**Product:** tethered underwater vehicle (ROV) for midwater science, with a laser-sheet imaging instrument

**Who and why**
- Marine biologists need to film fragile animals and the water moving round them. They work from ships hired for the cruise.

**Targets**
- Depth 1,500 m. The laser's housing also serves deeper vehicles: 4,000 m.
- Speed 0.5 m/s ahead, sideways and vertically, with the tether slack.
- 30 kg science payload. With or without it, within 2 kg of neutral and 3° of level.
- Camera tilt at least 40° up and down.
- A 1 W, 671 nm sheet lights a 200 × 200 mm field, square to the view, 0.4 to 0.5 m from the camera's window. It must not shift in use.
- A place where users can screw down a small instrument of up to 2 kg without altering the frame.
- Mass in air at most 400 kg.
- Deck crate 1.4 × 1.3 × 1.1 m, with the laser and its support off.
- Mission equipment comes off on deck as a unit.

**Must fit**
- Ship's tether: 16 mm diameter, 1,700 m, 900 V DC, two 4 mm² cores, earth and fibre. Smallest bend radius 320 mm. It also lifts the vehicle. Vehicle power 5 kW.
- Our stock of 1/2-20 UNF subsea connectors.
- The ship's stop button must shut off thrust and laser. The laser must not fire in air.

**Environment:** sea water, cold, knocks against the hull.

**Volume and cost**
- One a year.
- Build cost under €250,000, bought instruments included.

**Maker**
- An ocean-instrument workshop with machining, sheet metal, welding, composites, printing and electronics. Local firms cast, mould, forge and coat.

---

Millimetres; x to port, y aft from the bow, z up from the underside.

**What the brief asks of the structure**

- Pressure is 1025 × 9.81 × 1,500 = 15.1 MPa, and 40.2 MPa for the laser at 4,000 m.
- Drag at 0.5 m/s, with a coefficient of 1.2, is about 160 N sideways (1.22 × 0.85 m) and 170 N vertically (1.22 × 0.89 m).
- I design the lift for 400 kg at three times its weight: 11.8 kN.

**Weight in water decides the frame**

1. *Plates.* A welded aluminium frame is stiff but heavy in water. Even a 10 mm aluminium sled floor, 850 × 1,040, weighs about 15 kg wet and needs 23 l more foam. In polyethylene, 30 thick, it floats. Decks, core sides and sled floor are therefore HDPE, routed, with tenons in blind mortises. Their edge screws run in steel cross dowels, so no thread is cut in the plastic edges.

2. *Metal where load is steady.* Two 15 mm aluminium spines take the lift. Cross beams bolt under them, and four pillars hang the lower deck. The sled's sides are aluminium because they hold the laser's arm. The upper deck shrinks more than the spines in a dive, so the spine screws pass 9 × 12 slots.

3. *Float high, lead low.* Six blocks hold 186 l of syntactic foam at 0.385 g/cm³, which lifts 186 × (1.025 − 0.385) = 119 kg. Eight lead slabs of 3.34 kg lie on the sled floor, either side of the payload plate. A payload replaces its own wet weight in lead, so the trim stays. A fixed float sized for the full payload would leave the empty vehicle much too light.

4. *A separate sled.* Lead, payload, velocity log and laser sit in a sled 280 high. Four M10 bolts and one plug free it; its two foam blocks hang on the lower deck, and come off too if the core flies alone.

**Six thrusters round one housing**

5. *Layout.* A single cross thruster would need a 208 mm duct through the middle, where the electronics lie. Four level thrusters, at 45° forward and 30° aft, leave the keel line free. At about 250 N each they give 2 × 250 × (cos 45° + cos 30°) = 787 N ahead.

6. *Vertical pair.* They stand in wells in the foam, in the plane of the centre of mass, canted 30° so that most of each climbing jet leaves by a side window. They give 2 × 250 × cos 30° = 433 N downward, and less upward, when they run in reverse. Both bolt to one 40 × 40 beam, where their side thrusts cancel.

7. *Drive.* The propeller takes 2.5 N m at 2,000 rpm, 524 W. The motor gives 2.5 N m rated and 4 peak, directly. A shaft seal at 15 MPa would need an oil compensator on each thruster. A magnetic coupling rated 8 N m works through a titanium can, so no shaft passes the wall. The can's wall is 1.5 thick, and its hoop stress is 2 × 15.1 × 18² / (18² − 16.5²) = 189 MPa.

8. *Nozzles and propellers* are printed in PA12. At six a year a mould can't pay.

**Dry electronics, drawn out astern**

9. One aluminium tube, 230 outside, 200 bore and 636 long, holds two trays. Two shorter tubes would add two caps of about 4.4 kg each. Hoop stress at the bore is 2 × 15.1 × 115² / (115² − 100²) = 124 MPa, against a yield of about 275.

10. The stern nozzles stand about 258 apart, so the 230 housing passes between them. The power cap has seven connectors: supply and six thrusters. The forward cap has ten, for fibre, camera, lamps, sensors, tilt and sled. The 48 V converter sits flat on the sea-cooled power cap.

**Keeping the sheet still**

11. A driven laser joint would follow the camera, but its play would move the sheet. I fix the laser to a 40 × 40 profile, bolted to the sled's side at four places. The sheet stands square to the camera at 20° down, 433 ahead of its dome. The price is that it is square at that tilt only.

12. The laser tube is grade 5 titanium, 150 outside with a 9 wall. At 4,000 m its bore sees 2 × 40.2 × 75² / (75² − 66²) = 356 MPa, more than 6061 bears.

13. *Camera tilt.* The camera hangs between two bars in acetal bushes. If its 4.5 kg is centred in its body, 20 behind the axis, it needs 4.5 × 9.81 × 0.02 = 0.88 N m in air. The worm gearmotor gives 3.5 N m and locks itself. It runs in oil, so its shaft seals don't hold back the depth. Pins stop the tilt 3° beyond ±45°.

**Tether, lift and leads**

14. The tether's aramid is potted in a stainless socket with a bell mouth of radius 320. The lift block swings 60° each way on two 16 mm pins. Each pin carries 5.9 kN over 201 mm², 29 MPa. The front cross beam is 150 from the lift point and the rear one 250, so the front one takes 250 / 400 of the load. Its two M8 bolts carry 3.7 kN each, 101 MPa.

15. The tether's tail lies in a free loop to a clip on the deck, so the plug takes no pull. An oil-filled box splits copper from fibre. Two more oil circuits serve the sled's box and the tilt drive; each has its own compensator, fill valve and bleed screw.

16. The ship's stop button opens the tether's contactor. The laser also needs a key on the ship and a depth switch that closes only under water.

**How it is made**

- Routed: HDPE plates, foam.
- Milled: sled sides, spines, cross beams, pylons, clamps, tilt case, trays.
- Turned: housings, caps, shafts, cans, laser tube.
- Sawn and drilled: arm, post, well beam, pillars.
- Printed: nozzles, propellers, camera hood.
- Bought: motors, couplings, bearings, seals, camera, lamps, sonar, log, laser, converters, connectors, compensators.

**Order of assembly**

1. Build the six thrusters on the bench.
2. Load both trays on their caps and close the housing.
3. Build the sled round log, box and lead; bolt on the arm.
4. Fit saddles, pillars, sled foam and housing to the lower deck, and bolt it to the sled.
5. Mount spines, beams, thrusters, lift block and tilt unit on the upper deck.
6. Set it on the pillars and push the core sides onto the tenons.
7. Lay leads, fill and bleed the oil, then fit foam and top cover.
8. Mount the laser, set the sheet, trim in a tank.

For service, the power tray, or the whole housing once its straps are slack, draws out astern. The lift pins pull out into the thruster wells with the foam in place.

**Check against the brief**

- Depth 1,500 m: to be tested. The walls worked above stay below yield, but their buckling, the drilled end caps and the laser's window are still to be worked out; the bought connectors and the foam must be ordered for the depth. Laser at 4,000 m: the same.
- Speed 0.5 m/s: to be tested. Thrust is an estimate, and sideways running needs reversed propellers.
- Payload and trim: to be tested. By estimate the vehicle is 1 kg light and within 2° of level, empty or with 30 kg of aluminium.
- Tilt: met, ±45° against 40°.
- Sheet: place and light met by calculation, 433 from the dome and 200 × 200 centred in the view. In water the 90° fan narrows to about 64° (sin 45° / 1.34). Pointed up at 35°, the laser would leave the lowest 40 mm or so dark. The tip plate holds it at 27°, so the fan's lower edge falls 5°: 390 × tan 5° = 34 at the field's near edge. The field reaches only 20 below the window's centre, so all of it is lit. Alignment to be tested. That it doesn't shift isn't shown: the arm's bend and twist under drag must be worked out, and its bolts, which have play in their holes, need dowels if they can slip.
- Small instrument: met, a drillable HDPE pad, 200 × 150 × 20, on the sled floor; 2 kg loads it with 20 N.
- Mass: met empty, 354 kg against 400. With the payload it is at most 354 + 30 = 384, to be confirmed by weighing.
- Crate: met, about 1,236 × 1,140 × 980 over lamps and strobe, in 1,400 × 1,300 × 1,100.
- Equipment off as a unit: met, by four M10 bolts and one plug.
- Lift: not shown. Pins and beam bolts are worked out above; the spines and the potted socket need their own sums, and a proof pull at 11.8 kN.
- Tether: the bell mouth keeps radius 320 up to 11° off its axis, and the block swings fore and aft. Missed for a steeper sideways pull: the rubber bend restrictor is soft, and reaches only 90 beyond the mouth, 16° at that radius. Before the first lift a jointed one, long enough for the steepest pull and locking at radius 320, must take its place; its strength at 11.8 kN and its room between the spines are to be worked out.
- Power: not shown until the converter's efficiency is known. Running takes 48 V × 85 A = 4.1 kW before conversion loss. All six drives at peak would take 48 V × 135 A = 6.5 kW, so the control computer caps their total at 84 A. With 9 A for the rest that is 48 V × 93 A = 4.5 kW, which leaves 0.5 kW for conversion loss: conversion must be 90% efficient, or the cap must drop. It costs some peak thrust: four drives can peak together at 21 A, but six get 14 A each.
- Connectors: met, 1/2-20 UNF on every housing and oil-filled box.
- Stop and laser interlock: provided; to be tested.
- Environment: slots allow for the cold, and zinc anodes for sea water; the anodes' life is to be worked out. Knocks: not shown. Lamps and laser stand outside the sides, so guards and arm must be worked out for a blow.
- Cost: not costed; quotes must be added up against €250,000. Plate work, printing, bought drives and no moulds serve it.

The model doesn't have the jointed bend restrictor yet: it still has the rubber one.

Weak spots still open:

- At the side plate a vertical thruster's straight jet would span z 243 to 603, but the window starts at 332. Part of it strikes sill and deck. The climbing thrust left must be worked out against 170 N of drag; if it falls short, the cant must grow.
- The propellers' ceramic bearings take up to about 400 N of thrust. Even a steel 608 should take only a quarter of its 1.37 kN static rating endwise, 340 N, so the two must be shown to share it, or angular-contact bearings fitted, before an endurance test.
- The coupling's 8 N m needs a slip test.
- Three oil circuits must be bled with care.

design.py (build123d, millimetres) builds the pieces and their assembly, and ends with product, the parts list, where each made piece names the folder of its shop programs. Its other words: bodies: what moves as one, the first standing still; joins: how the copies of a body hold; joints: a tree, each at 0 in the pose drawn; stops: copies that meet at the end of a range; cables: drawn only; order: each copy with the way it comes from, and how far; show: about six seconds of the product at work; carries: the load of its use; yearly: how many are made in a year; spec: the ratings, loads, sizes and flows of such a product; drives: what moves each axis; tools: tool points with their payload; balances: it walks, flies, swims or balances. Part 1 of 4:

FILE: design.py
"""Tethered science ROV on its midwater sled, with a laser-sheet arm. x to port, y aft from the bow, z up."""
import math

from build123d import *


# ---- Frame
LENGTH, WIDTH, HEIGHT, SLED_H = 1220, 890, 850, 280
SIDE_T, PLATE_T = 20, 20
FLOOR_T = 30  # it spans the sled under lead and payload
BALANCE_Y = 635  # the centres of mass and buoyancy: the lift point and both vertical thrusters lie in this plane
OUTER = WIDTH / 2
INNER = OUTER - SIDE_T
KNEE_Z, CORE_RAKE, SLED_RAKE, BOW_R = 625, 85, 130, 50
SLOPE_Y, SLOPE_DROP = 950, 65
WINDOW_R = 14
CORE_WINDOWS = [[(210, 657), (430, 657), (430, 795), (210, 795)], [(470, 657), (690, 657), (690, 795), (470, 795)], [(770, 657), (950, 657), (950, 795), (770, 795)],
                [(1000, 657), (1180, 657), (1180, 740), (1000, 780)], [(135, 332), (1180, 332), (1180, 605), (72, 605)]]
SLED_WINDOWS = [[(200, 40), (460, 40), (460, 222), (172, 222)], [(565, 40), (845, 40), (845, 222), (565, 222)], [(900, 40), (1160, 40), (1160, 222), (900, 222)]]
FLOOR_Z, LOWER_Z, UPPER_Z, SLED_BEAM_Z = 6, 295, 620, 255  # undersides
FLOOR_TOP = FLOOR_Z + FLOOR_T
LOWER_TOP, UPPER_TOP, SLED_BEAM_TOP = (z + PLATE_T for z in (LOWER_Z, UPPER_Z, SLED_BEAM_Z))
DECK_FRONT, DECK_REAR = 125, 1215
LOWER_SCREW_Y, UPPER_SCREW_Y = [190, 275, 360, 530, 615, 785, 955, 1175], [160, 330, 780, 1005, 1175]
LOWER_TENON_Y, UPPER_TENON_Y = [232, 445, 700, 870, 1120], [245, 415, 1090]
TENON, TENON_L, TENON_ROOT_R, MORTISE, MORTISE_R, MORTISE_PLAY, LEAD_IN = 5, 40, 5.5, 6, 3.5, 0.4, 0.8
DOWEL_D, DOWEL_L, DOWEL_IN, DOWEL_BORE_L = 12, 16, 18, 32  # cross dowels: the screws in the edges of polyethylene have steel threads
INSERT_D, INSERT_L = 13, 18  # flanged M10 nuts, pressed in from the far face
SIDE_EYE = [(674, 814), (754, 814), (714, 842)]
TONGUE_X, TONGUE_Y, APRON_Y = 190, 150, 200
MESH_HOLE, MESH_PITCH, MESH_START, SLED_LEAD_AT = 28, 50, (75, 280), (0, 345)
BAY_X, BAY_Y = 92, 400  # the camera's notch in the upper deck
HATCH_Y, HATCH = 695, (130, 70)  # cable way through the upper deck
RAIL_D, RAIL_AT = 16, (26, 816)
SPINE_X, SPINE_T, SPINE_FRONT, SPINE_REAR, SPINE_TOP = 100, 15, 150, 1190, 845
COVER_W, COVER_T, COVER_Y, COVER_SCREW_Y = 250, 10, (135, 420), [185, 385]
SPINE_HOLE, SPINE_HOLE_Z, SPINE_HOLE_Y = 125, 730, [230, 480]
SPINE_SCREW_Y, SPINE_ANODE, SPINE_CLIP = [250, 410, 1100], (1090, 765), (300, 812)
SPINE_SLOT_L = 12  # the upper deck shrinks and grows along the spines, and slides under these screws' washers; the beam bolts locate it
BEAM, BEAM_W, BEAM_Y, BEAM_LUG_X = 40, 40, [485, 885], 388
PILLAR_D, PILLAR_X, PILLAR_L = 25, 175, UPPER_Z - BEAM - LOWER_TOP  # they hang the lower deck from the cross beams
GUSSET_Y, GUSSET_T, GUSSET_UP, GUSSET_IN = 1200, 25, [80, 115], [100, 200]  # thickness and screws
BOW_Y, BOW_SCREW = 80, 26  # the line of lamp guards, sonar and post
GUARD_OUT, GUARD_Z, GUARD_R, GUARD_SCREW = 65, 788, 60, 30
LAMP_D, LAMP_L = 76, 108
SONAR_X, SONAR_D, SONAR_Z, SONAR_L, SONAR_COLLAR_Z = 376, 79, 685, 200, [730, 766]
SONAR_HEAD, SONAR_DOME = 50, 30
PROFILE, PROFILE_SLOT = 40, 8  # T-slot profile 40 x 40, slot 8
POST_X, POST_Z, POST_L, POST_CLAMP_Z = 388, 555, 405, [660, 826]
POST_FOOT, POST_FOOT_Y, POST_TAB = (26, 125, 6), 35, (55, PROFILE, 12)
SLIT, EAR = 6, 10

# ---- Foam
FOAM_X, FOAM_W, FOAM_H, FOAM_R = 270, 306, 208, 22
FORE_FOAM, AFT_FOAM = (130, 700), (702, 1215)  # they meet behind the mullion
FOAM_WELL_X = 288  # the round end of the vertical thruster's well, which is open toward the spine
FOAM_SLOPE = SLOPE_DROP / (LENGTH - SLOPE_Y)
FORE_BOLTS, AFT_BOLTS = [(0, 215), (0, 430)], [(-100, 925), (100, 925)]
SLED_FOAM_X, SLED_FOAM_W, SLED_FOAM_H = 209, 398, 160  # two slabs in the sled's roof carry the sled and its payload
SLED_FOAM, SLED_BOLTS = (304, 940), [(0, 480), (0, 780)]
SLED_FOAM_NOTCH = (50, 66)  # its fore corners clear the velocity log
FOAM_BOLT_D, FOAM_SEAT_D, FOAM_SEAT, WASHER_T = 12.5, 44, 30, 3

# ---- Sled
SLED_FRONT, SLED_REAR, SLED_BEAM_W = 160, 1200, 140
SLED_BEAM_Y = [SLED_FRONT + SLED_BEAM_W / 2, SLED_REAR - SLED_BEAM_W / 2]
SLED_BEAM_SCREW, SLED_BOLT_X, SLED_BEAM_TENON_L = 40, 385, 24
FLOOR_SCREW_Y = [200 + 240 * k for k in range(5)]
FLOOR_TENON_Y = [y + 120 for y in FLOOR_SCREW_Y[:-1]]
STRUT, SILL_H, STRUT_X, SILL_SCREW_X = 15, 50, 378, [-270, 0, 270]
SILL_NOTCH, SILL_NOTCH_X = 24, 400
STRUT_L = SLED_BEAM_TOP - STRUT - FLOOR_Z - SILL_H
LOG_AT, LOG_HEAD, LOG_PCD = (-10, 320), 130, 166
# The payload station lies opposite the laser, between two stacks of lead: a payload takes the place of its wet weight in lead, and the trim stays
PAYLOAD_AT, PAYLOAD_T, PAYLOAD_HOLES = (265, 1115), 30, (100, 80)
BALLAST, BALLAST_COUNT, BALLAST_SCREW, BALLAST_APART, BALLAST_STUD_L = (160, 75, 25), 4, 40, 118, 150
FLOOR_PAD_AT, FLOOR_PAD_T = (290, 290), 20
PAYLOAD_PLATE, FLOOR_PAD_PLATE = (160, 150), (200, 150)
SLED_BOX_AT, SLED_OIL_AT = (-200, 1110), (-190, 380)

# ---- Thrusters: z runs from the nose to the nozzle, 0 in the propeller's plane; x points to the pylon
THRUSTER_Z, VECTOR, CANT = 470, 45, 30  # the vertical jets leave by the long side windows
BOW_NOZZLE = (322, 440)
STERN_NOZZLE, STERN_VECTOR = (236, 1120), 30  # the housing passes between the two nozzles
WELL_X, WELL_Y, WELL_Z, WELL_R = 262, BALANCE_Y, 705, 112
BODY_R, WAIST_R, NOSE_Z, BODY_Z, TAIL_Z = 35, 29, -296, -250, -68
END_PLATE_Z, STATOR_Z, BEARING_PLATE_Z, SHAFT_END, HUB_PIN_Z = -223, -203, -114, -65, -92
BEARING_PLATE_T, BEARING_PLATE_D, STACK, STATOR_D, ROTOR_D, ROTOR_BORE = 12, 48, 80, 50, 29, 16
NOSE_BORE_R, NOSE_GROOVE_Z, NOSE_SCREW_Z, NOSE_SCREW_R, PLATE_PIN_R = 30, [-234, -228.4], -245.5, 29.5, 27.7
CAN_BORE_R, CAN_GROOVE_Z, CAN_THREAD_Z, CAN_END = 25.5, [-78.4, -72.8], -86, BEARING_PLATE_Z + BEARING_PLATE_T + 0.1
SEAL_GROOVE_W, SEAL_GROOVE_DEPTH = 2.8, 1.6  # 2 mm cord, 20% squeeze
JOURNAL, MOTOR_BEARING_D, MOTOR_BEARING_W = 12, 28, 8  # 6001
HUB_PILOT, HUB_FLOOR_Z = 11.8, SHAFT_END + 2  # room for the reamer's lead
BEARING_BORE, BEARING_D, BEARING_W = 8, 22, 7  # 608
INNER_MAGNET, OUTER_MAGNET, MAGNET_Z, MAGNET_L, AXLE_Z, AXLE_END = (18, 32), (37, 51), -35, 36, 10, 39
SPACER_L = AXLE_END - AXLE_Z - 2 * BEARING_W
NOZZLE_R, NOZZLE_BORE_R, NOZZLE_L, SPIDER_Z, SPIDER_T, SPIDER_PCD, SPIDER_PILOT = 104, 90, 92, -54, 10, 48, 37
PROPELLER_R, PROPELLER_PITCH, BLADES = 88, 105, 4  # takes 2.5 N m at 2000 rpm, for about 250 N of thrust
BLADE_SECTIONS = [(20, 26, 7), (42, 44, 6), (66, 58, 4.5), (89, 66, 3)]  # radius, chord, thickness
CLAMP_T, CLAMP_Z, CLAMP_SCREW_X, CLAMP_FACE = 12, [-168, -136], [50, 68], 35
CLAMP_SLIT = (14, 19)
WAIST_PLAY, COLLAR_ANODE_Z, COLLAR_ANODE_L = 0.02, CLAMP_Z[1] + CLAMP_T, 18  # the clamps sit between the waist's shoulder and the anode
PAD_W, PAD_T, PAD_HOLES = 110, 12, 84
PYLON_T, PYLON_FOOT, PYLON_Z, PYLON_W, PYLON_SCREW = 12, 38, -146, 120, 40
# Both well pylons are bolted flat to one beam under the spines, where their side thrusts cancel
WELL_BEAM_X, WELL_BEAM_Y, WELL_SCREW_X = 140, WELL_Y - (PYLON_T + BEAM_W) / 2, [20, 70, 125]
WELL_PYLON_ROOT = [(150, 535), (95, UPPER_Z - BEAM), (3, UPPER_Z - BEAM), (3, UPPER_Z), (WELL_BEAM_X, UPPER_Z)]  # x, z

# ---- Dry housing: z runs out of the tube's end, y is up. The control tray hangs on the front cap, the power tray on the aft one.
# The power tray with its fuses, or the whole housing once its straps are slack, is drawn straight out through the stern.
HOUSING_Y, HOUSING_Z = 466, 447
HOUSING_R, HOUSING_BORE_R, HOUSING_L, CAP_T, SPIGOT_L = 115, 100, 636, 24, 22
CORD, GROOVE_W, GROOVE_DEPTH, GROOVE_Z = 3.53, 4.8, 2.8, [-6, -15]  # AS568 2xx cord, 20% squeeze
CAP_PORTS = [(-45, 60), (0, 60), (45, 60), (-69, 20), (-23, 20), (23, 20), (69, 20), (-45, -20), (0, -20), (45, -20)]
POWER_CAP_PORTS, VENT_AT, ANODE_AT, ANODE_T = CAP_PORTS[:7], (-30, -82), (0, -58), 15
BUS_Y, BUS_H, BUS_L, BUS_FLANGE_T = -15, 46, 72, 4  # the bus converter lies flat on the sea-cooled cap
PORT, PLUG_END = 12.7, 58  # 1/2-20 UNF bulkhead thread; from the bulkhead to the tail of a mated plug
SADDLE_Y, SADDLE_X, STRAP_BOLT_X, STRAP_H, STRAP_T = [560, 930], 144, 130, 72, 14
SADDLE_SCREW_X = 75
TRAY_TOP, TRAY_T, TRAY_W, TRAY_L, TRAY_BAR = -45, 10, 162, 289, 20
STATIONS = [46 + 54 * k for k in range(5)]
DRAWER_GAP = 2  # between the mated halves, within the wipe of their contacts: the caps come closer at depth
DRAWER, DRAWER_PINS_Z = (70, (HOUSING_L - DRAWER_GAP) / 2 - SPIGOT_L - TRAY_L, 82), 72  # the connector that joins the two trays
BOARD, BOARD_T, BOARD_HOLES, STANDOFF, MODULE_TOP = (150, 52), 1.6, (140, 42), 6, 30
FUSE_INLET, FUSE_OUTLETS = (-57, 0), [(-31 + 26 * k, -19) for k in range(4)]  # terminals on the boards
SWITCH_INLET, SWITCH_OUTLETS = (-54, -19), [(-36 + 18 * k, -19) for k in range(6)]
SENSOR_OUTLETS = [(-11, 21), (15, 21)]
LEAK_INPUT, LEAK_HOLE, LEAK_PROBE_L = (67, 7), (68, 12), 22
BOX, BOX_WALL, BOX_LID_T, GASKET_T, GASKET_SET = (130, 150, 55), 15, 10, 1, 0.8
FACE_CORD, FACE_GROOVE_W, FACE_GROOVE_DEPTH, FACE_LAND = 2, 2.6, 1.6, 2  # lids of the oil-filled cases, 20% squeeze
BOX_ROOM, DRIVE_ROOM = (BOX[0] - 2 * BOX_WALL, BOX[1] - 2 * BOX_WALL, 10, 0), (124, 42, 6.5, -41)  # width, length, corner, middle
EARTH_AT, LUG_L = (0, 84), 16
BOX_PORT_X, BOX_PORT_Z = [-32, 0, 32], 30
BOX_DRAIN, BOX_BLEED = (-30, 18), (36, 46)  # y, z of the low port in the side wall; the bleed screw in the lid
CORE_BOX_AT, CORE_OIL_AT, COMPASS_AT, PROBE_AT = (0, 885), (0, 1135), (0, 470), (-130, 380)
LIFT_AT, LIFT_LEAN, LIFT_BLOCK = (BALANCE_Y, 780), 55, (2 * SPINE_X - 3, 80, 32)  # the lift block swings on two pins over the centre of mass
LIFT_PIN_D, LIFT_PIN_L, LIFT_PIN_X, LIFT_EYE_X, LIFT_LOCK_X = 16, 50, SPINE_X + SPINE_T + 2, 50, 77
LIFT_PIN_HEAD, LIFT_PIN_GROOVE, PULLER_DEPTH = (25, 8), (13, 6.4), 12  # diameter, length; the M8 thread in its head
LIFT_SWING, SWING_STOP_D, SWING_STOP_L = 60, 10, 32  # each way from upright, until its underside meets a pin in each spine
TAIL_D, TAIL_CLIP_Y, TAIL_CLIP_LOOP = 10, 640, (15, 7)
SOCKET_D, SOCKET_PCD, SOCKET_THROAT, BELL_R, BELL_ANGLE = 36, 50, (9, 20), 320, 11  # the bell mouth bends the tether at 20 diameters
TETHER_D, CLIP_LOOP = 16, (15, 6)
ELBOW_Z, ELBOW_L, NIPPLE_L, LAMP_TAIL, OIL_Z, OIL_TIP, PROBE_AXIS = 13, 24, 24, 40, 52, 95, (-30, 24)  # where leads and hoses leave their units

# ---- Camera tilt: z runs along the line of sight from the tilt axis, y is up
TILT_Y, TILT_Z, TILT_DOWN, TILT_RANGE = 155, 583, 20, 45
CAMERA_R, CAMERA_NOSE_R, CAMERA_REAR, CAMERA_FRONT = 57, 62, -140, 100
HOOD, HOOD_END, HOOD_SCREW_Z, HOOD_NUT_SEAT = (165, 92), 165, 89, 4
CRADLE_T, CRADLE_X, CRADLE_EAR, CRADLE_SCREW_Y, CRADLE_PIN_X = 40, 95, 15, 82, 82
BAR_D, JOURNAL_D, BAR_X, BAR_CLAMP_X = 20, 16, 69, -350
PORT_HANGER_X, STARBOARD_HANGER_X, HANGER_SCREW = 295, 360, 17
SENSOR_GAP = 3  # the plastic deck shrinks 1.7 more than the bars in cold water
STOP_D, STOP_R, STOP_ANGLE, STOP_X = 6, 20, 65.5, 288  # end stops 3 degrees beyond the range
TIE_X, TIE_OFFSET = -131, 14.2  # the camera lead lies along the starboard bar
BRACKET_X, BRACKET_SCREW = 80, 15
DRIVE_X, DRIVE_LID_T, DRIVE_CASE_T, DRIVE_BOX, DRIVE_MID, DRIVE_ANODE = 375, 35, 42, (148, 74), -42, (-75, 0)
DRIVE_PORT_Z, DRIVE_BLEED_Y, DRIVE_FILL_X = -18, 17.5, -75  # the bleed hole runs along the ceiling of the case
TILT_OIL, TILT_OIL_FOOT, TILT_OIL_Z, TILT_OIL_TIP = (50, 100), 60, 28, 42  # the drive's own compensator, on the port spine
DRIVE_MOUNT, DRIVE_PORT_Y, SPINDLE_X, SPINDLE_PIN_X, SPINDLE_D = [-18, -75], 13, 317, 327, 10

# ---- Laser arm: z runs along the beam from the retainer's face, x points aft
ARM_Z, ARM_TIP, ARM_ROOT, ARM_BOLT_Y = 200, -340, 560, [122, 152, 485, 535]
ARM_CLIP_Y = -215
SHEET_Y, HEAD_BOLT_Y, HEAD_T, HEAD_SCREW = -304, [-326, -289], 30, 28
HEAD_BOSS, HEAD_BOSS_T, HEAD_SPARES = (-55, -40, 26, 44), 10, [(-20, 30), (-72, 0)]
LASER_OUT, LASER_UP, BEAM_RISE = 45, 123, 27  # in water the fan spreads 32 degrees each way, and its lower edge passes below the field
LASER_R, LASER_BORE_R, LASER_L, LASER_CAP_T, LASER_RIM_R = 75, 66, 300, 22, 79
RETAINER_R, RETAINER_L, RETAINER_PCD, WINDOW_D, WINDOW_T = 55, 26, 96, 80, 20
LASER_TUBE_Z = -RETAINER_L - LASER_CAP_T
LASER_SADDLE_Z, LASER_SADDLE_X, LASER_STRAP_X, TIP_SCREW_Y, TIP_T = [-150, -250], 95, 84, [-62, -92], 8
TIP_LAMP_AT, TIP_CAMERA_AT, TIP_CAMERA_D = (-98, 48), (30, 115), 40
LASER_LAND_R = 77  # a raised land between the two saddles keeps the tube from sliding
CHASSIS_T, CHASSIS_TOP, CHASSIS_W, CHASSIS_L, CHASSIS_CHANNEL = 6, -22, 120, 224, 64
CHASSIS_R, CHASSIS_FLANGE_T, CHASSIS_FLANGE_H = LASER_BORE_R - 0.25, 10, 12  # the tube shrinks at depth and must stay clear of the chassis
CHASSIS_Z = LASER_TUBE_Z - SPIGOT_L
LASER_STRAP_H, WINDOW_RING = 50, 60
LASER_HEAD_Y, CONVERTER_Y, CONTROLLER_END, OPTIC_Y = 100, 206, 220, 35  # from the front cap

# ---- Standards
EDGE_BREAK, CORNER_BREAK = 0.4, 1  # chamfer and corner radius on cut metal edges that a hand meets
PITCH = {3: 0.5, 4: 0.7, 5: 0.8, 6: 1, 8: 1.25, 10: 1.5, 12: 1.75, PORT: 1.27}
TAP_DRILL = {3: 2.5, 4: 3.3, 5: 4.2, 6: 5, 8: 6.8, 10: 8.5, 12: 10.2, PORT: 11.5}
CLEAR = {3: 3.4, 4: 4.5, 5: 5.5, 6: 6.6, 8: 9, 10: 11}
COUNTERBORE = {6: (13, 8), 8: (18, 7)}
CAP_HEAD = {3: (5.5, 2.5), 4: (7, 3), 5: (8.5, 4), 6: (10, 5), 8: (13, 6), 10: (16, 8)}  # ISO 4762: head, key
BUTTON_HEAD = {6: (10.5, 3.3, 4), 8: (14, 4.4, 5), 10: (17.5, 5.5, 6)}  # ISO 7380: head, height, key
WASHER = {4: (4.3, 9, 0.8), 6: (6.4, 12, 1.6), 8: (8.4, 16, 1.6), 10: (10.5, 20, 2)}  # ISO 7089: bore, outside, thickness
LOCK_NUT = {8: (13, 6.8, 9.2), 10: (16, 8.4, 11.4)}  # ISO 7040: flats, hexagon, height

UP, DOWN = (Align.CENTER, Align.CENTER, Align.MIN), (Align.CENTER, Align.CENTER, Align.MAX)
X, Y, Z = Vector(1, 0, 0), Vector(0, 1, 0), Vector(0, 0, 1)
SIDES = (1, -1)  # port, starboard
CUT = Mode.SUBTRACT
FLIP = Rot(180, 0, 0)


# ---- Features that many pieces share
def sin(angle):
    return math.sin(math.radians(angle))


def cos(angle):
    return math.cos(math.radians(angle))


def at(point, way=Z, across=None):
    """A place whose z points along way and whose x along across."""
    return Plane(point, x_dir=across, z_dir=way).location


def on_face(points, z):
    return [Pos(x, y, z) for x, y in points]


def corners(width, length, x=0, y=0):
    return [(x + i * width / 2, y + j * length / 2) for i in SIDES for j in SIDES]


def bolt_circle(pcd, count, z, start=0):
    return [Rot(0, 0, start + 360 * k / count) * Pos(pcd / 2, 0, z) for k in range(count)]


def over(pieces, holes, grip=0):
    """The places that lie grip above each of these holes, in each of these pieces."""
    return [piece * hole * Pos(0, 0, grip) for piece in pieces for hole in holes]


def plan(spots):
    return [(spot.position.X, spot.position.Y) for spot in spots]


def drill(holes, d, depth):
    with Locations(*holes):
        Cylinder(d / 2, depth, align=DOWN, mode=CUT)


def tap(holes, size, depth, through=False):
    drill(holes, size, depth)
    if not through:
        drill(holes, TAP_DRILL[size], depth + 2 * PITCH[size])


def rod(d, z0, z1, x=0, y=0, mode=Mode.ADD):
    with Locations((x, y, z0)):
        Cylinder(d / 2, z1 - z0, align=UP, mode=mode)


def block(width, length, z0, z1, x=0, y=0, mode=Mode.ADD):
    with Locations((x, y, z0)):
        Box(width, length, z1 - z0, align=UP, mode=mode)


def patch(x0, y0, x1, y1, radius=0, mode=Mode.ADD):
    with Locations(((x0 + x1) / 2, (y0 + y1) / 2)):
        if radius:
            RectangleRounded(x1 - x0, y1 - y0, radius, mode=mode)
        else:
            Rectangle(x1 - x0, y1 - y0, mode=mode)


def discs(points, d, mode=Mode.ADD):
    with Locations(*points):
        Circle(d / 2, mode=mode)


def rounded(points, radius):
    with BuildSketch() as outline:
        Polygon(*points, align=None)
        fillet(outline.vertices(), radius)
    return outline.sketch


def inside_corners(sketch):
    """The corners of a sketch that an end mill leaves round."""
    face = sketch.faces()[0]
    probes = [Vector(cos(a), sin(a)) * 0.3 for a in range(7, 360, 15)]
    return [v for v in face.outer_wire().vertices() if sum(face.is_inside(Vector(v) + p) for p in probes) > 13]


def break_edges(plate):
    """Chamfers the outline and the openings on both faces, and the rim of any step between them."""
    under, *steps, top = plate.faces().filter_by(Plane.XY).sort_by(Axis.Z)
    chamfer([*under.edges(), *top.edges(), *[edge for step in steps for edge in step.outer_wire().edges()]], EDGE_BREAK)


def half_section(*points):
    with BuildSketch(Plane.XZ) as section:
        Polygon(*points, align=None)
    return section.sketch


def hexagon(flats, z):
    with BuildSketch(Plane.XY.offset(z)) as outline:
        RegularPolygon(flats / 2, 6, major_radius=False)
    return outline.sketch


def counterbore(holes, size, depth):
    drill(holes, CLEAR[size], depth)
    drill(holes, *COUNTERBORE[size])


def dowel_places(holes):
    """The tops of the cross dowels behind these holes in a plate's edge."""
    return [Pos((hole * Pos(0, 0, -DOWEL_IN)).position + Z * DOWEL_L / 2) * at((0, 0, 0), Z, Plane(hole).z_dir) for hole in holes]


def dowel_holes(holes, thick=PLATE_T):
    """Each dowel stands on the floor of a blind hole, which sets its thread level with the screw."""
    drill(holes, CLEAR[8], DOWEL_BORE_L)
    drill(over([Pos()], dowel_places(holes), (thick - DOWEL_L) / 2), DOWEL_D + 0.2, (thick + DOWEL_L) / 2)


def tenons(places, length=TENON_L):
    """On both edges of a plate that spans the frame."""
    with Locations(*[(s * INNER, y) for s in SIDES for y in places]):
        Rectangle(2 * TENON, length + 2 * TENON_ROOT_R)
    discs([(s * (INNER + TENON_ROOT_R), y + t * (length / 2 + TENON_ROOT_R)) for s in SIDES for t in SIDES for y in places], 2 * TENON_ROOT_R, CUT)


def mortises(places, z, length=TENON_L + 2 * TENON_ROOT_R, thick=PLATE_T):
    """Blind pockets with a lead-in, in a side plate's inner face, for a plate whose underside lies at z."""
    size = (length + 2 * MORTISE_R, thick + MORTISE_PLAY, MORTISE_R, 0)
    with BuildPart() as pocket:
        extrude(room(size), -MORTISE)
        extrude(room(size, LEAD_IN), -LEAD_IN, taper=45)
    with Locations(*on_face([(y, z + thick / 2) for y in places], SIDE_T)):
        add(pocket.part, mode=CUT)


def seal_grooves(bore, places):
    """The outline of a spigot's O-ring grooves, toward +z."""
    fit, root, half = bore - 0.05, bore - SEAL_GROOVE_DEPTH, SEAL_GROOVE_W / 2
    return [p for z in places for p in ((fit, z - half), (root, z - half), (root, z + half), (fit, z + half))]


# ---- Frames of the sub-assemblies
LEVEL_THRUSTERS = ([at((s * BOW_NOZZLE[0], BOW_NOZZLE[1], THRUSTER_Z), (s * cos(VECTOR), sin(VECTOR), 0), Z) for s in SIDES]
                   + [at((s * STERN_NOZZLE[0], STERN_NOZZLE[1], THRUSTER_Z), (-s * sin(STERN_VECTOR), cos(STERN_VECTOR), 0), Z) for s in SIDES])
WELL_THRUSTERS = [at((s * WELL_X, WELL_Y, WELL_Z), (-s * sin(CANT), 0, cos(CANT)), (-s * cos(CANT), 0, -sin(CANT))) for s in SIDES]
THRUSTERS = LEVEL_THRUSTERS + WELL_THRUSTERS
PYLON = at((0, PYLON_T / 2, 0), -Y, X)  # in a thruster: x toward the frame, y along the thruster
PAD = at((UPPER_Z - THRUSTER_Z - PAD_T, 0, PYLON_Z), X, Z)  # in a thruster: z toward the deck
CONTROL_END = at((0, HOUSING_Y, HOUSING_Z), -Y, X)
POWER_END = CONTROL_END * Pos(0, 0, -HOUSING_L) * Rot(0, 180, 0)
TRAY = at((0, TRAY_TOP, -SPIGOT_L), Y, X)  # on a cap: z up from the tray, y into the tube
BOXES = [Pos(*CORE_BOX_AT, UPPER_TOP), Pos(*SLED_BOX_AT, FLOOR_TOP) * Rot(0, 0, -90)]
LIFT = at((0, *LIFT_AT), (0, -sin(LIFT_LEAN), cos(LIFT_LEAN)), X)
CAMERA = at((0, TILT_Y, TILT_Z), (0, -cos(TILT_DOWN), -sin(TILT_DOWN)), X)
DRIVE = at((DRIVE_X, TILT_Y, TILT_Z), -X, -Y)
HEAD = at((-OUTER, SHEET_Y, ARM_Z), X, (0, cos(TILT_DOWN), sin(TILT_DOWN)))  # x = 0 is the light sheet, square to the line of sight
LASER = HEAD * at((0, LASER_UP, -LASER_OUT), (0, sin(BEAM_RISE), cos(BEAM_RISE)), X)
TIP = LASER * at((-LASER_SADDLE_X, 0, 0), -X, Z)
CHASSIS = LASER * at((0, CHASSIS_TOP, CHASSIS_Z), Y, X)

# ---- Hole patterns, in the coordinates of the piece that is tapped; z points out of the hole
LOWER_EDGE, UPPER_EDGE = ([at((s * INNER, y, PLATE_T / 2), s * X) for s in SIDES for y in row] for row in (LOWER_SCREW_Y, UPPER_SCREW_Y))
FLOOR_EDGE = [at((s * INNER, y, FLOOR_T / 2), s * X) for s in SIDES for y in FLOOR_SCREW_Y]
BEAM_ENDS = [at((s * (INNER + MORTISE), PLATE_T / 2, 0), s * X) for s in SIDES]
FLOOR_ENDS = [at((x, y, FLOOR_T / 2), way) for y, way in ((SLED_FRONT, -Y), (SLED_REAR, Y)) for x in SILL_SCREW_X]
SLED_BEAM_EDGE = [at((s * INNER, t * SLED_BEAM_SCREW, PLATE_T / 2), s * X) for s in SIDES for t in SIDES]
LINTEL_TIES = [at((s * (STRUT_X - 35), -SLED_BEAM_W / 2, PLATE_T - STRUT / 2), -Y) for s in SIDES]
SLED_BOLTS_AT = [(s * SLED_BOLT_X, y) for y in SLED_BEAM_Y for s in SIDES]
PILLARS_AT = [(s * PILLAR_X, y) for y in BEAM_Y for s in SIDES]
FOAM_BOLTS_AT = [(s * FOAM_X + x, y) for s in SIDES for x, y in FORE_BOLTS + AFT_BOLTS]
SLED_FOAM_BOLTS_AT = [(s * SLED_FOAM_X + x, y) for s in SIDES for x, y in SLED_BOLTS]
PAYLOAD, FLOOR_PAD = at((*PAYLOAD_AT, FLOOR_TOP), Z, Y), Pos(*FLOOR_PAD_AT, FLOOR_TOP)
STACKS = [PAYLOAD * Pos(0, s * BALLAST_APART) for s in SIDES]
SLAB_HOLES = [(s * BALLAST_SCREW, 0) for s in SIDES]
FLOOR_NUTS_AT = plan(over(STACKS + [PAYLOAD, FLOOR_PAD], on_face(SLAB_HOLES, 0)))
SPINE_MID, BEAM_BOLT_Y = SPINE_X + SPINE_T / 2, BEAM_Y + [WELL_BEAM_Y]
SWING_STOP_AT = (LIFT_AT[0], LIFT_AT[1] - (LIFT_BLOCK[2] + SWING_STOP_D) / 2 / cos(LIFT_SWING))
WELL_BEAM_FACE = [at((s * x, BEAM_W / 2, -BEAM / 2), Y) for s in SIDES for x in WELL_SCREW_X]
COVER_HOLES = on_face([(s * SPINE_MID, y) for s in SIDES for y in COVER_SCREW_Y], COVER_T)
POST_TAB_ROOT = at((-PROFILE / 2, 0, HEIGHT - POST_Z + POST_TAB[2] / 2), X)
GUSSET_SIDE = [at((0, up, 0), X) for up in GUSSET_UP]
GUSSET_FOOT = [at((-x, 0, 0), -Y) for x in GUSSET_IN]
GUARD_ROOT = [at((-GUARD_OUT, s * GUARD_SCREW, 0), -X) for s in SIDES]
COLLAR_ROOT = [at((INNER - SONAR_X, s * BOW_SCREW, PLATE_T / 2), X) for s in SIDES]
COLLAR_PINCH = at((-SLIT / 2 - EAR, -53, PLATE_T / 2), -X)
POST_CLAMP_ROOT = [at((POST_X - INNER, s * BOW_SCREW, PLATE_T / 2), -X) for s in SIDES]
POST_CLAMP_BOLT = at((0, -34, PLATE_T / 2), -Y)
CLAMP_HOLES = [at((x, CLAMP_FACE, CLAMP_T / 2), Y) for x in CLAMP_SCREW_X]
PYLON_FACE = on_face([(x, z + CLAMP_T / 2) for x in CLAMP_SCREW_X for z in CLAMP_Z], PYLON_T)
PAD_TOP = on_face(corners(PAD_HOLES, PAD_HOLES), PAD_T)
PYLON_TOP = [at((UPPER_Z - THRUSTER_Z - PAD_T, PYLON_Z + s * PYLON_SCREW, PYLON_T / 2), X) for s in SIDES]
DRIVER_HOLES = [at((0, s * 20, END_PLATE_Z), -Z) for s in SIDES]
SPIDER_HOLES = bolt_circle(SPIDER_PCD, 4, SPIDER_Z)
NOSE_SCREWS = [Rot(0, 0, a) * at((BODY_R, 0, NOSE_SCREW_Z), X) for a in (30, 150, 270)]
SADDLE_TOP = [at((s * STRAP_BOLT_X, -1, 0), Y) for s in SIDES]
SADDLE_FOOT = [at((s * SADDLE_SCREW_X, LOWER_TOP - HOUSING_Z, 0), -Y) for s in SIDES]
CAP_INSIDE = [at((s * 25, TRAY_TOP - TRAY_T - TRAY_BAR / 2, -SPIGOT_L), -Z) for s in SIDES]
EARTH_HOLE = at((*EARTH_AT, -SPIGOT_L), -Z, -X)
BUS_HOLES = [at((x, y, -SPIGOT_L), -Z) for x, y in corners(138, 28, y=BUS_Y)]
DRAWER_HOLES = [at((s * 25, TRAY_L, -TRAY_T / 2), Y) for s in SIDES]
TRAY_ROOT = [(s * 48, TRAY_BAR / 2) for s in SIDES]
BOX_SCREWS = [(i * (BOX[0] / 2 - 6), j * (BOX[1] / 2 - 6)) for i in (-1, 0, 1) for j in (-1, 0, 1) if i or j]
BOX_FEET = [(s * (BOX[0] - BOX_WALL) / 2, s * 35) for s in SIDES]
BOX_UNDER = [at((x, y, 0), -Z) for x, y in BOX_FEET]
BOX_PORTS = [at((x, s * BOX[1] / 2, BOX_PORT_Z), s * Y) for s in (-1, 1) for x in BOX_PORT_X] + [at((BOX[0] / 2, *BOX_DRAIN), X)]
LIFT_ENDS = [at((s * LIFT_BLOCK[0] / 2, 0, 0), s * X) for s in SIDES]
LIFT_EYES = on_face([(s * LIFT_EYE_X, 0) for s in SIDES], LIFT_BLOCK[2] / 2)
LIFT_LOCKS = on_face([(s * LIFT_LOCK_X, 0) for s in SIDES], LIFT_BLOCK[2] / 2)
BELL_MOUTH = (SOCKET_THROAT[0] + BELL_R * (1 - cos(BELL_ANGLE)), SOCKET_THROAT[1] + BELL_R * sin(BELL_ANGLE))
LIFT_UNDER = [Rot(180, 0, 0) * hole for hole in bolt_circle(SOCKET_PCD, 4, LIFT_BLOCK[2] / 2, 45)]
CRADLE_CLEAR = [at((CRADLE_EAR, CRADLE_SCREW_Y, s * 10), X) for s in SIDES]
BRACKET_HOLES = on_face([(BRACKET_X, s * BRACKET_SCREW) for s in SIDES], CRADLE_T / 2)
BAR_PINCH = at((SLIT / 2 + EAR, -30, PLATE_T / 2), X)
HOOD_SCREWS = [Rot(0, 0, a) * at((CAMERA_NOSE_R + 8, 0, HOOD_SCREW_Z), X) for a in (30, 150, 270)]
SPINDLE_SCREW = at((9, 0, DRIVE_X - 9), X)
HANGER_TOP = [at((s * HANGER_SCREW, UPPER_Z - TILT_Z, PLATE_T / 2), Y) for s in SIDES]
SENSOR_HOLES = [(s * 19, 0) for s in SIDES]
STOP_HOLES = [(s * STOP_R * sin(STOP_ANGLE), STOP_R * cos(STOP_ANGLE)) for s in SIDES]
STOP_ARM = at((BAR_D / 2, 0, STOP_X), X)
DRIVE_SCREWS = [(DRIVE_MID + k * 64, s * 31.5) for s in SIDES for k in (-1, 0, 1)]
GEARBOX_SCREWS = corners(48, 30, x=-11)
DRIVE_TOP = [at((x, DRIVE_BOX[1] / 2, DRIVE_LID_T / 2), Y) for x in DRIVE_MOUNT]
DRIVE_PORTS = [at((DRIVE_MID - DRIVE_BOX[0] / 2, s * DRIVE_PORT_Y, DRIVE_PORT_Z), -X) for s in SIDES]
DRIVE_BLEED, DRIVE_FILL = at((DRIVE_MID + DRIVE_BOX[0] / 2, DRIVE_BLEED_Y, DRIVE_PORT_Z), X), at((DRIVE_FILL_X, -DRIVE_BOX[1] / 2, DRIVE_PORT_Z), -Y)
LASER_SADDLE_TOP = [at((s * LASER_STRAP_X, -1, 0), Y) for s in SIDES]
LASER_SADDLE_SIDE = [at((-LASER_SADDLE_X, y, 0), -X) for y in TIP_SCREW_Y]
HEAD_FRONT = [at((-LASER_SADDLE_X, s * HEAD_SCREW, HEAD_T / 2), -X) for s in SIDES]
LASER_CAP_INSIDE = [at((s * 46, CHASSIS_TOP + CHASSIS_FLANGE_H / 2, -SPIGOT_L), -Z) for s in SIDES]
LASER_PORT, LASER_VENT, LASER_SWITCH = on_face([(0, 40), (42, 8), (-42, 8)], CAP_T)
LASER_HEAD_SCREWS = corners(52, 140, y=LASER_HEAD_Y)
CONVERTER_SCREWS = [(s * 26, CONVERTER_Y) for s in SIDES]
YOKE_SCREWS = [at((TIP_LAMP_AT[0] - LAMP_D / 2 - 12, TIP_LAMP_AT[1], PLATE_T / 2), -X), at((TIP_CAMERA_AT[0], TIP_CAMERA_AT[1] + TIP_CAMERA_D / 2 + 12, PLATE_T / 2), Y)]
OIL_FEET, SENSOR_FEET = [(0, s * 55) for s in SIDES], [(s * 50, 0) for s in SIDES]
PROBE_FEET = [(s * 45, 0) for s in SIDES]
COMPENSATORS = [Pos(*CORE_OIL_AT, UPPER_TOP) * Rot(0, 0, -90), Pos(*SLED_OIL_AT, FLOOR_TOP)]
TILT_OIL_FEET = [(s * TILT_OIL_FOOT, 0) for s in SIDES]
TILT_COMPENSATOR = at((SPINE_X, SPINE_CLIP[0] + TILT_OIL_FOOT, SPINE_CLIP[1]), -X, Y)  # its y points down
TAIL_CLIP = at((TAIL_CLIP_LOOP[0], TAIL_CLIP_Y, UPPER_TOP), Z, Y)
HANGERS = [at((PORT_HANGER_X, TILT_Y, TILT_Z), X, Y), at((-STARBOARD_HANGER_X, TILT_Y, TILT_Z), -X, -Y)]
GUSSETS = [at((s * INNER, GUSSET_Y, LOWER_TOP), -s * Y, s * X) for s in SIDES]


# ---- Frame
def mirrored_side(starboard):
    with BuildPart() as side:
        mirror(starboard, Plane.XY.offset(SIDE_T / 2))
    return side.part


def make_core_side():
    return mirrored_side(make_starboard_core_side())


def make_sled_side():
    return mirrored_side(make_starboard_sled_side())


def make_starboard_core_side():
    with BuildPart() as side:
        with BuildSketch() as outline:
            Polygon((CORE_RAKE, SLED_H), (LENGTH, SLED_H), (LENGTH, HEIGHT - SLOPE_DROP), (SLOPE_Y, HEIGHT), (0, HEIGHT), (0, KNEE_Z), align=None)
            fillet(outline.vertices().group_by(Axis.X)[0], BOW_R)
            for window in CORE_WINDOWS:
                add(rounded(window, WINDOW_R), mode=CUT)
            add(rounded(SIDE_EYE, 5.5), mode=CUT)
        extrude(amount=SIDE_T)
        mortises(LOWER_TENON_Y, LOWER_Z)
        mortises(UPPER_TENON_Y, UPPER_Z)
        mortises(BEAM_Y, UPPER_Z, BEAM_W)
        decks = [(y, LOWER_Z + PLATE_T / 2) for y in LOWER_SCREW_Y] + [(y, UPPER_Z + PLATE_T / 2) for y in UPPER_SCREW_Y + BEAM_Y]
        drill(on_face(decks + [RAIL_AT], SIDE_T), CLEAR[8], SIDE_T)
        clamps = [(BOW_Y + s * BOW_SCREW, z + PLATE_T / 2) for s in SIDES for z in SONAR_COLLAR_Z + POST_CLAMP_Z]
        fittings = [(BOW_Y, GUARD_Z + s * GUARD_SCREW) for s in SIDES] + [(GUSSET_Y, LOWER_TOP + up) for up in GUSSET_UP]
        drill(on_face(clamps + fittings, SIDE_T), CLEAR[6], SIDE_T)
    return side.part


def make_starboard_sled_side():
    with BuildPart() as side:
        with BuildSketch():
            add(rounded([(SLED_RAKE, 0), (LENGTH, 0), (LENGTH, SLED_H), (CORE_RAKE, SLED_H)], CORNER_BREAK))
            for window in SLED_WINDOWS:
                add(rounded(window, WINDOW_R), mode=CUT)
        extrude(amount=SIDE_T)
        drill(on_face([(y, ARM_Z) for y in ARM_BOLT_Y], SIDE_T), CLEAR[8], SIDE_T)  # the arm fits either side
        break_edges(side)
        mortises(FLOOR_TENON_Y, FLOOR_Z, thick=FLOOR_T)
        mortises(SLED_BEAM_Y, SLED_BEAM_Z, SLED_BEAM_TENON_L + 2 * TENON_ROOT_R)
        floor = [(y, FLOOR_Z + FLOOR_T / 2) for y in FLOOR_SCREW_Y]
        beams = [(y + s * SLED_BEAM_SCREW, SLED_BEAM_Z + PLATE_T / 2) for y in SLED_BEAM_Y for s in SIDES]
        drill(on_face(floor + beams, SIDE_T), CLEAR[8], SIDE_T)
    return side.part


def make_lower_deck():
    bow = [(TONGUE_X, TONGUE_Y), (TONGUE_X + 20, APRON_Y), (INNER - 75, APRON_Y), (INNER - 25, DECK_FRONT), (INNER, DECK_FRONT), (INNER, DECK_REAR)]
    sunk = PILLARS_AT + [(s * SADDLE_SCREW_X, y) for s in SIDES for y in SADDLE_Y]
    probe = plan(over([Pos(*PROBE_AT)], on_face(PROBE_FEET, 0)))
    mesh = [(s * x, y) for s in SIDES for x in range(MESH_START[0], 400, MESH_PITCH) for y in range(MESH_START[1], 1100, MESH_PITCH)]
    with BuildPart() as deck:
        with BuildSketch() as outline:
            Polygon(*bow, *[(-x, y) for x, y in reversed(bow)], align=None)
            fillet(inside_corners(outline), 10)
            tenons(LOWER_TENON_Y)
        extrude(amount=PLATE_T)
        drill(on_face(plan(over(GUSSETS, GUSSET_FOOT)), PLATE_T), CLEAR[6], PLATE_T)
        counterbore(over(on_face(sunk, 0), [FLIP]), 8, PLATE_T)
        drill(on_face(SLED_BOLTS_AT, PLATE_T), CLEAR[10], PLATE_T)
        drill(on_face(SLED_FOAM_BOLTS_AT, PLATE_T), INSERT_D, PLATE_T)
        tap(on_face(probe, PLATE_T), 6, PLATE_T, through=True)
        dowel_holes(LOWER_EDGE)
        with BuildSketch():
            with Locations(SLED_LEAD_AT, *[spot for spot in mesh if all(math.dist(spot, bolt) > 42 for bolt in sunk + probe + SLED_FOAM_BOLTS_AT)]):
                RectangleRounded(MESH_HOLE, MESH_HOLE, 7)
        extrude(amount=PLATE_T, mode=CUT)
    return deck.part


def make_upper_deck():
    with BuildPart() as deck:
        with BuildSketch():
            patch(-INNER, DECK_FRONT, INNER, DECK_REAR)
            patch(-BAY_X, 0, BAY_X, BAY_Y, 30, CUT)
            patch(-HATCH[0] / 2, HATCH_Y - HATCH[1] / 2, HATCH[0] / 2, HATCH_Y + HATCH[1] / 2, 20, CUT)
            with Locations(*[(s * OUTER, WELL_Y) for s in SIDES]):
                SlotCenterToCenter(2 * (OUTER - WELL_X), 2 * WELL_R, mode=CUT)
            with Locations(*[(s * INNER, y) for s in SIDES for y in BEAM_Y]):
                RectangleRounded(2 * (INNER - BEAM_LUG_X + 7), BEAM_W + MORTISE_PLAY, 6, mode=CUT)
            with Locations(*[(s * SPINE_MID, y) for s in SIDES for y in SPINE_SCREW_Y]):
                SlotOverall(SPINE_SLOT_L, CLEAR[8], rotation=90, mode=CUT)
            tenons(UPPER_TENON_Y)
        extrude(amount=PLATE_T)
        drill(on_face([(s * SPINE_MID, y) for s in SIDES for y in BEAM_BOLT_Y], PLATE_T), CLEAR[8], PLATE_T)
        drill(on_face(FOAM_BOLTS_AT, PLATE_T), INSERT_D, PLATE_T)
        drill(on_face(PILLARS_AT, PLATE_T), COUNTERBORE[8][0], PLATE_T)
        counterbore(on_face(plan(over(HANGERS, HANGER_TOP) + over([DRIVE], DRIVE_TOP)), PLATE_T), 6, PLATE_T)
        drill(over([Pos(*CORE_BOX_AT)], on_face(BOX_FEET, PLATE_T)), CLEAR[6], PLATE_T)
        feet = plan(over(COMPENSATORS[:1], on_face(OIL_FEET, 0)) + over([Pos(*COMPASS_AT)], on_face(SENSOR_FEET, 0)) + [TAIL_CLIP])
        tap(on_face(feet, PLATE_T), 6, PLATE_T, through=True)
        counterbore(on_face(plan(over([thruster * PAD for thruster in LEVEL_THRUSTERS], PAD_TOP)), PLATE_T), 8, PLATE_T)
        dowel_holes(UPPER_EDGE)
    return deck.part


def make_spine():
    drop = (SPINE_REAR - SLOPE_Y) * FOAM_SLOPE
    with BuildPart() as spine:
        with BuildSketch() as outline:
            Polygon((SPINE_FRONT, UPPER_TOP), (SPINE_REAR, UPPER_TOP), (SPINE_REAR, SPINE_TOP - drop), (SLOPE_Y, SPINE_TOP), (SPINE_FRONT, SPINE_TOP), align=None)
            fillet(outline.vertices().sort_by(Axis.Y)[2:], 20)
            fillet(outline.vertices().sort_by(Axis.Y)[:2], CORNER_BREAK)
            discs([(y, SPINE_HOLE_Z) for y in SPINE_HOLE_Y], SPINE_HOLE, CUT)
        extrude(amount=SPINE_T)
        break_edges(spine)
        drill(on_face([LIFT_AT], SPINE_T), 18, SPINE_T)  # H7 for the bush
        drill(on_face([SWING_STOP_AT], SPINE_T), SWING_STOP_D, SPINE_T)
        tap(on_face([SPINE_ANODE, SPINE_CLIP, (SPINE_CLIP[0] + 2 * TILT_OIL_FOOT, SPINE_CLIP[1])], SPINE_T), 6, SPINE_T, through=True)
        under_window, *blind = [at((y, UPPER_TOP, SPINE_T / 2), -Y) for y in BEAM_BOLT_Y + SPINE_SCREW_Y]
        tap([under_window], 8, 30, through=True)
        tap(blind, 8, 23)
        tap([at((y, SPINE_TOP, SPINE_T / 2), Y) for y in COVER_SCREW_Y], 6, 16)
    return spine.part


def make_top_cover():
    with BuildPart() as cover:
        with BuildSketch():
            patch(-COVER_W / 2, COVER_Y[0], COVER_W / 2, COVER_Y[1], 20)
        extrude(amount=COVER_T)
        drill(COVER_HOLES, CLEAR[6], COVER_T)
    return cover.part


def make_cross_beam():  # its lugs rise through the upper deck's edge into the side plates
    half = [(INNER - 30, -BEAM), (INNER - 7, -15), (INNER - 7, 0), (INNER + MORTISE, 0), (INNER + MORTISE, PLATE_T), (BEAM_LUG_X, PLATE_T), (BEAM_LUG_X, 0)]
    with BuildPart() as beam:
        with BuildSketch() as outline:
            Polygon(*half, *[(-x, y) for x, y in reversed(half)], align=None)
            fillet(inside_corners(outline), TENON_ROOT_R)
        extrude(amount=BEAM_W / 2, both=True)
        break_edges(beam)
        drill([at((s * x, 0, 0), Y) for s in SIDES for x in (SPINE_MID, PILLAR_X)], CLEAR[8], BEAM)
        tap(BEAM_ENDS, 8, 28)
    return beam.part


def make_pillar():
    with BuildPart() as pillar:
        rod(PILLAR_D, 0, PILLAR_L)
        tap([FLIP, Pos(0, 0, PILLAR_L)], 8, 24)
    return pillar.part


def make_rail():
    with BuildPart() as rail:
        rod(RAIL_D, -INNER, INNER)
        tap([at((0, 0, s * INNER), s * Z) for s in SIDES], 8, 28)
    return rail.part


def make_stern_gusset():
    with BuildPart() as gusset:
        with BuildSketch() as outline:
            Polygon((-230, 0), (0, 0), (0, 175), (-112, 175), (-112, 157), (-30, 157), (-30, 120), (-60, 62), (-215, 62), (-230, 45), align=None)
            fillet(outline.vertices() - ShapeList(inside_corners(outline)), CORNER_BREAK)
            fillet(inside_corners(outline), 15)
            patch(-180, 16, -120, 46, 10, CUT)
            patch(-80, 16, -25, 46, 10, CUT)
        extrude(amount=GUSSET_T / 2, both=True)
        break_edges(gusset)
        tap(GUSSET_SIDE + GUSSET_FOOT, 6, 17)
    return gusset.part


def make_lamp_guard():
    with BuildPart() as guard:
        with BuildSketch():
            Circle(GUARD_R)
            patch(-GUARD_OUT, -GUARD_R, 0, GUARD_R)
            Circle(LAMP_D / 2 + 0.25, mode=CUT)
        extrude(amount=PLATE_T / 2, both=True)
        tap(GUARD_ROOT, 6, 26)
        tap([at((GUARD_R, 0, 0), X)], 8, 25, through=True)
    return guard.part

def make_sonar_collar():
    with BuildPart() as collar:
        with BuildSketch() as outline:
            Circle(SONAR_D / 2 + 5)
            patch(0, -36, INNER - SONAR_X, 36)
            patch(-SLIT / 2 - EAR, -61, SLIT / 2 + EAR, 0)
            fillet(inside_corners(outline), 3)
            Circle(SONAR_D / 2, mode=CUT)
            patch(-SLIT / 2, -70, SLIT / 2, 0, mode=CUT)
        extrude(amount=PLATE_T)
        tap(COLLAR_ROOT, 6, 17)
        drill([COLLAR_PINCH], CLEAR[5], EAR)
        tap([COLLAR_PINCH], 5, 2 * EAR + SLIT, through=True)
    return collar.part


def slotted_section():
    face, mouth = PROFILE / 2, PROFILE_SLOT / 2
    half = [(face + 1, mouth), (face - 4.5, mouth), (face - 4.5, 10), (face - 7, 10), (face - 12.2, 4.8)]
    with BuildSketch() as section:
        RectangleRounded(PROFILE, PROFILE, 4)
        Circle(3.4, mode=CUT)
        with PolarLocations(0, 4):
            Polygon(*half, *[(x, -y) for x, y in reversed(half)], align=None, mode=CUT)
    return section.sketch


def make_post():
    with BuildPart() as post:
        extrude(slotted_section(), POST_L)
        drill([at((0, -PROFILE / 2, z + PLATE_T / 2 - POST_Z), -Y) for z in POST_CLAMP_Z] + [POST_TAB_ROOT * FLIP], CLEAR[6], PROFILE)
        tap([FLIP, Pos(0, 0, POST_L)], 8, 18, through=True)
    return post.part


def make_post_foot():
    with BuildPart() as foot:
        block(*POST_FOOT[:2], -POST_FOOT[2], 0, y=POST_FOOT_Y)
        drill([Pos()], CLEAR[8], POST_FOOT[2])
    return foot.part


def make_post_tab():  # it lies on the side plate's top edge, and sets the post's height
    length, width, thick = POST_TAB
    with BuildPart() as tab:
        block(length, width, HEIGHT - POST_Z, HEIGHT - POST_Z + thick, x=-(PROFILE + length) / 2)
        tap([POST_TAB_ROOT], 6, 17)
    return tab.part


def make_post_clamp():
    with BuildPart() as clamp:
        with BuildSketch():
            patch(POST_X - INNER, -34, 32, 34, 3)
            RectangleRounded(PROFILE + 0.4, PROFILE + 0.4, 4.2, mode=CUT)
        extrude(amount=PLATE_T)
        tap(POST_CLAMP_ROOT, 6, 17)
        drill([POST_CLAMP_BOLT], CLEAR[6], 34)
        tap([at((0, 34, PLATE_T / 2), Y)], 6, 34, through=True)
    return clamp.part


def make_lift_block():
    with BuildPart() as lift:
        Box(*LIFT_BLOCK)
        Hole(SOCKET_D / 2 + 0.25)
        drill(LIFT_ENDS, LIFT_PIN_D, LIFT_PIN_L + LIFT_BLOCK[0] / 2 - LIFT_PIN_X + 1)
        tap(LIFT_LOCKS, 6, LIFT_BLOCK[2] / 2, through=True)
        tap(LIFT_EYES, 12, LIFT_BLOCK[2], through=True)
        tap(LIFT_UNDER, 5, 12)
    return lift.part


def make_lift_pin():  # a set screw in its groove keeps it; it is drawn out by its head into the thruster's well, with the foam in place
    (head, high), (neck, wide) = LIFT_PIN_HEAD, LIFT_PIN_GROOVE
    r, lock, tip = LIFT_PIN_D / 2 - 0.02, LIFT_LOCK_X - LIFT_PIN_X, -LIFT_PIN_L
    with BuildPart() as pin:
        revolve(half_section((0, tip), (r - 1, tip), (r, tip + 1), (r, lock - wide / 2), (neck / 2, lock - wide / 2), (neck / 2, lock + wide / 2), (r, lock + wide / 2), (r, 0),
                             (head / 2, 0), (head / 2, high - 1), (head / 2 - 1, high), (0, high)), Axis.Z)
        tap([Pos(0, 0, high)], 8, PULLER_DEPTH)
    return pin.part


def make_tether_socket():  # the aramid is spread and potted in the cone
    r, seat, top = SOCKET_D / 2, -LIFT_BLOCK[2] / 2, BELL_MOUTH[1]
    with BuildPart() as socket:
        with BuildSketch(Plane.XZ):
            with BuildLine():
                Polyline(SOCKET_THROAT, (13, seat - 10), (30.5, seat - 10), (31, seat - 9.5), (31, seat), (r, seat), (r, top - 1), (r - 1, top), BELL_MOUTH)
                RadiusArc(BELL_MOUTH, SOCKET_THROAT, -BELL_R)
            make_face()
        revolve(axis=Axis.Z)
        drill(bolt_circle(SOCKET_PCD, 4, seat, 45), CLEAR[5], 10)
    return socket.part


def make_potting():
    mouth = -LIFT_BLOCK[2] / 2 - 10
    with BuildPart() as cone:
        revolve(half_section((5, mouth), (13, mouth), SOCKET_THROAT, (5, SOCKET_THROAT[1])), Axis.Z)
    return cone.part


# ---- Foam
def foam_block(span, bolts, width=FOAM_W, high=FOAM_H, sloped=False):
    front, rear = span
    top = [(rear, high - (rear - SLOPE_Y) * FOAM_SLOPE), (SLOPE_Y, high)] if sloped else [(rear, high)]
    with BuildPart() as foam:
        with BuildSketch(Plane.YZ):
            Polygon((front, 0), (rear, 0), *top, (front, high), align=None)
        extrude(amount=width / 2, both=True)
        fillet([edge for edge in foam.edges() if edge.center().Z > 1], FOAM_R)
        drill(on_face(bolts, high), FOAM_BOLT_D, high)
        drill(on_face(bolts, high), FOAM_SEAT_D, FOAM_SEAT)
    return foam.part


def core_foam(span):
    """That length of the port side's float, with its share of the thruster's well."""
    with BuildPart() as foam:
        add(foam_block((FORE_FOAM[0], AFT_FOAM[1]), FORE_BOLTS + AFT_BOLTS, sloped=True))
        block(2 * FOAM_W, span[1] - span[0], -1, FOAM_H + 1, y=sum(span) / 2, mode=Mode.INTERSECT)
        with BuildSketch():
            with Locations((-FOAM_X, WELL_Y)):
                SlotCenterToCenter(2 * FOAM_WELL_X, 2 * WELL_R)
        extrude(amount=FOAM_H, mode=CUT)
    return foam.part


def starboard_foam(port):
    with BuildPart() as foam:
        mirror(port, Plane.YZ)
    return foam.part


def make_fore_foam():
    return core_foam(FORE_FOAM)


def make_aft_foam():
    return core_foam(AFT_FOAM)


def make_starboard_fore_foam():
    return starboard_foam(make_fore_foam())


def make_starboard_aft_foam():
    return starboard_foam(make_aft_foam())


def make_sled_foam():
    with BuildPart() as foam:
        add(foam_block(SLED_FOAM, SLED_BOLTS, SLED_FOAM_W, SLED_FOAM_H))
        with BuildSketch():
            with Locations(*[(s * SLED_FOAM_W / 2, SLED_FOAM[0]) for s in SIDES]):
                RectangleRounded(2 * SLED_FOAM_NOTCH[0], 2 * SLED_FOAM_NOTCH[1], FOAM_R)
        extrude(amount=SLED_FOAM_H, mode=CUT)
    return foam.part


# ---- Sled
def make_sled_floor():
    with BuildPart() as floor:
        with BuildSketch():
            patch(-INNER, SLED_FRONT, INNER, SLED_REAR)
            discs([LOG_AT], LOG_HEAD + 2, CUT)
            discs([(0, y) for y in range(680, 1150, 140)], 60, CUT)  # drains
            tenons(FLOOR_TENON_Y)
        extrude(amount=FLOOR_T)
        drill(on_face(plan(over(BOXES[1:], on_face(BOX_FEET, 0))), FLOOR_T), CLEAR[6], FLOOR_T)
        feet = plan(over([Pos(*LOG_AT)], bolt_circle(LOG_PCD, 4, 0, 45)) + over(COMPENSATORS[1:], on_face(OIL_FEET, 0)))
        tap(on_face(feet, FLOOR_T), 6, 20)
        drill(on_face(FLOOR_NUTS_AT, FLOOR_T), INSERT_D, FLOOR_T)
        dowel_holes(FLOOR_EDGE + FLOOR_ENDS, FLOOR_T)
    return floor.part


def make_sled_beam():
    with BuildPart() as beam:
        with BuildSketch():
            Rectangle(2 * INNER, SLED_BEAM_W)
            tenons([0], SLED_BEAM_TENON_L)
        extrude(amount=PLATE_T)
        break_edges(beam)
        tap([Pos(0, 0, PLATE_T)], 6, PLATE_T, through=True)  # for an anode
        drill(on_face([(s * SLED_BOLT_X, 0) for s in SIDES], PLATE_T), 18, PLATE_T)
        tap(SLED_BEAM_EDGE, 8, 28)
        tap(LINTEL_TIES, 6, 13)
    return beam.part


def make_sled_spacer():  # its spigot locates in the sled beam
    high = LOWER_Z - SLED_BEAM_TOP
    with BuildPart() as spacer:
        revolve(half_section((5.5, -15), (8.4, -15), (8.9, -14), (8.9, 0), (20, 0), (20, high - 1), (19, high), (5.5, high)), Axis.Z)
    return spacer.part


def make_sill():
    with BuildPart() as sill:
        with BuildSketch():
            patch(1 - INNER, 0, INNER - 1, SILL_H, CORNER_BREAK)
            discs([(s * SILL_NOTCH_X, SILL_H) for s in SIDES], SILL_NOTCH, CUT)
        extrude(amount=STRUT / 2, both=True)
        break_edges(sill)
        drill(on_face([(x, FLOOR_T / 2) for x in SILL_SCREW_X], STRUT / 2), CLEAR[8], STRUT)
        drill([at((s * STRUT_X, SILL_H, 0), Y) for s in SIDES], CLEAR[6], SILL_H)
    return sill.part


def make_sled_strut():
    with BuildPart() as strut:
        block(STRUT, STRUT, 0, STRUT_L)
        tap([Pos(0, 0, STRUT_L), at((0, 0, 0), -Z)], 6, 17)
    return strut.part
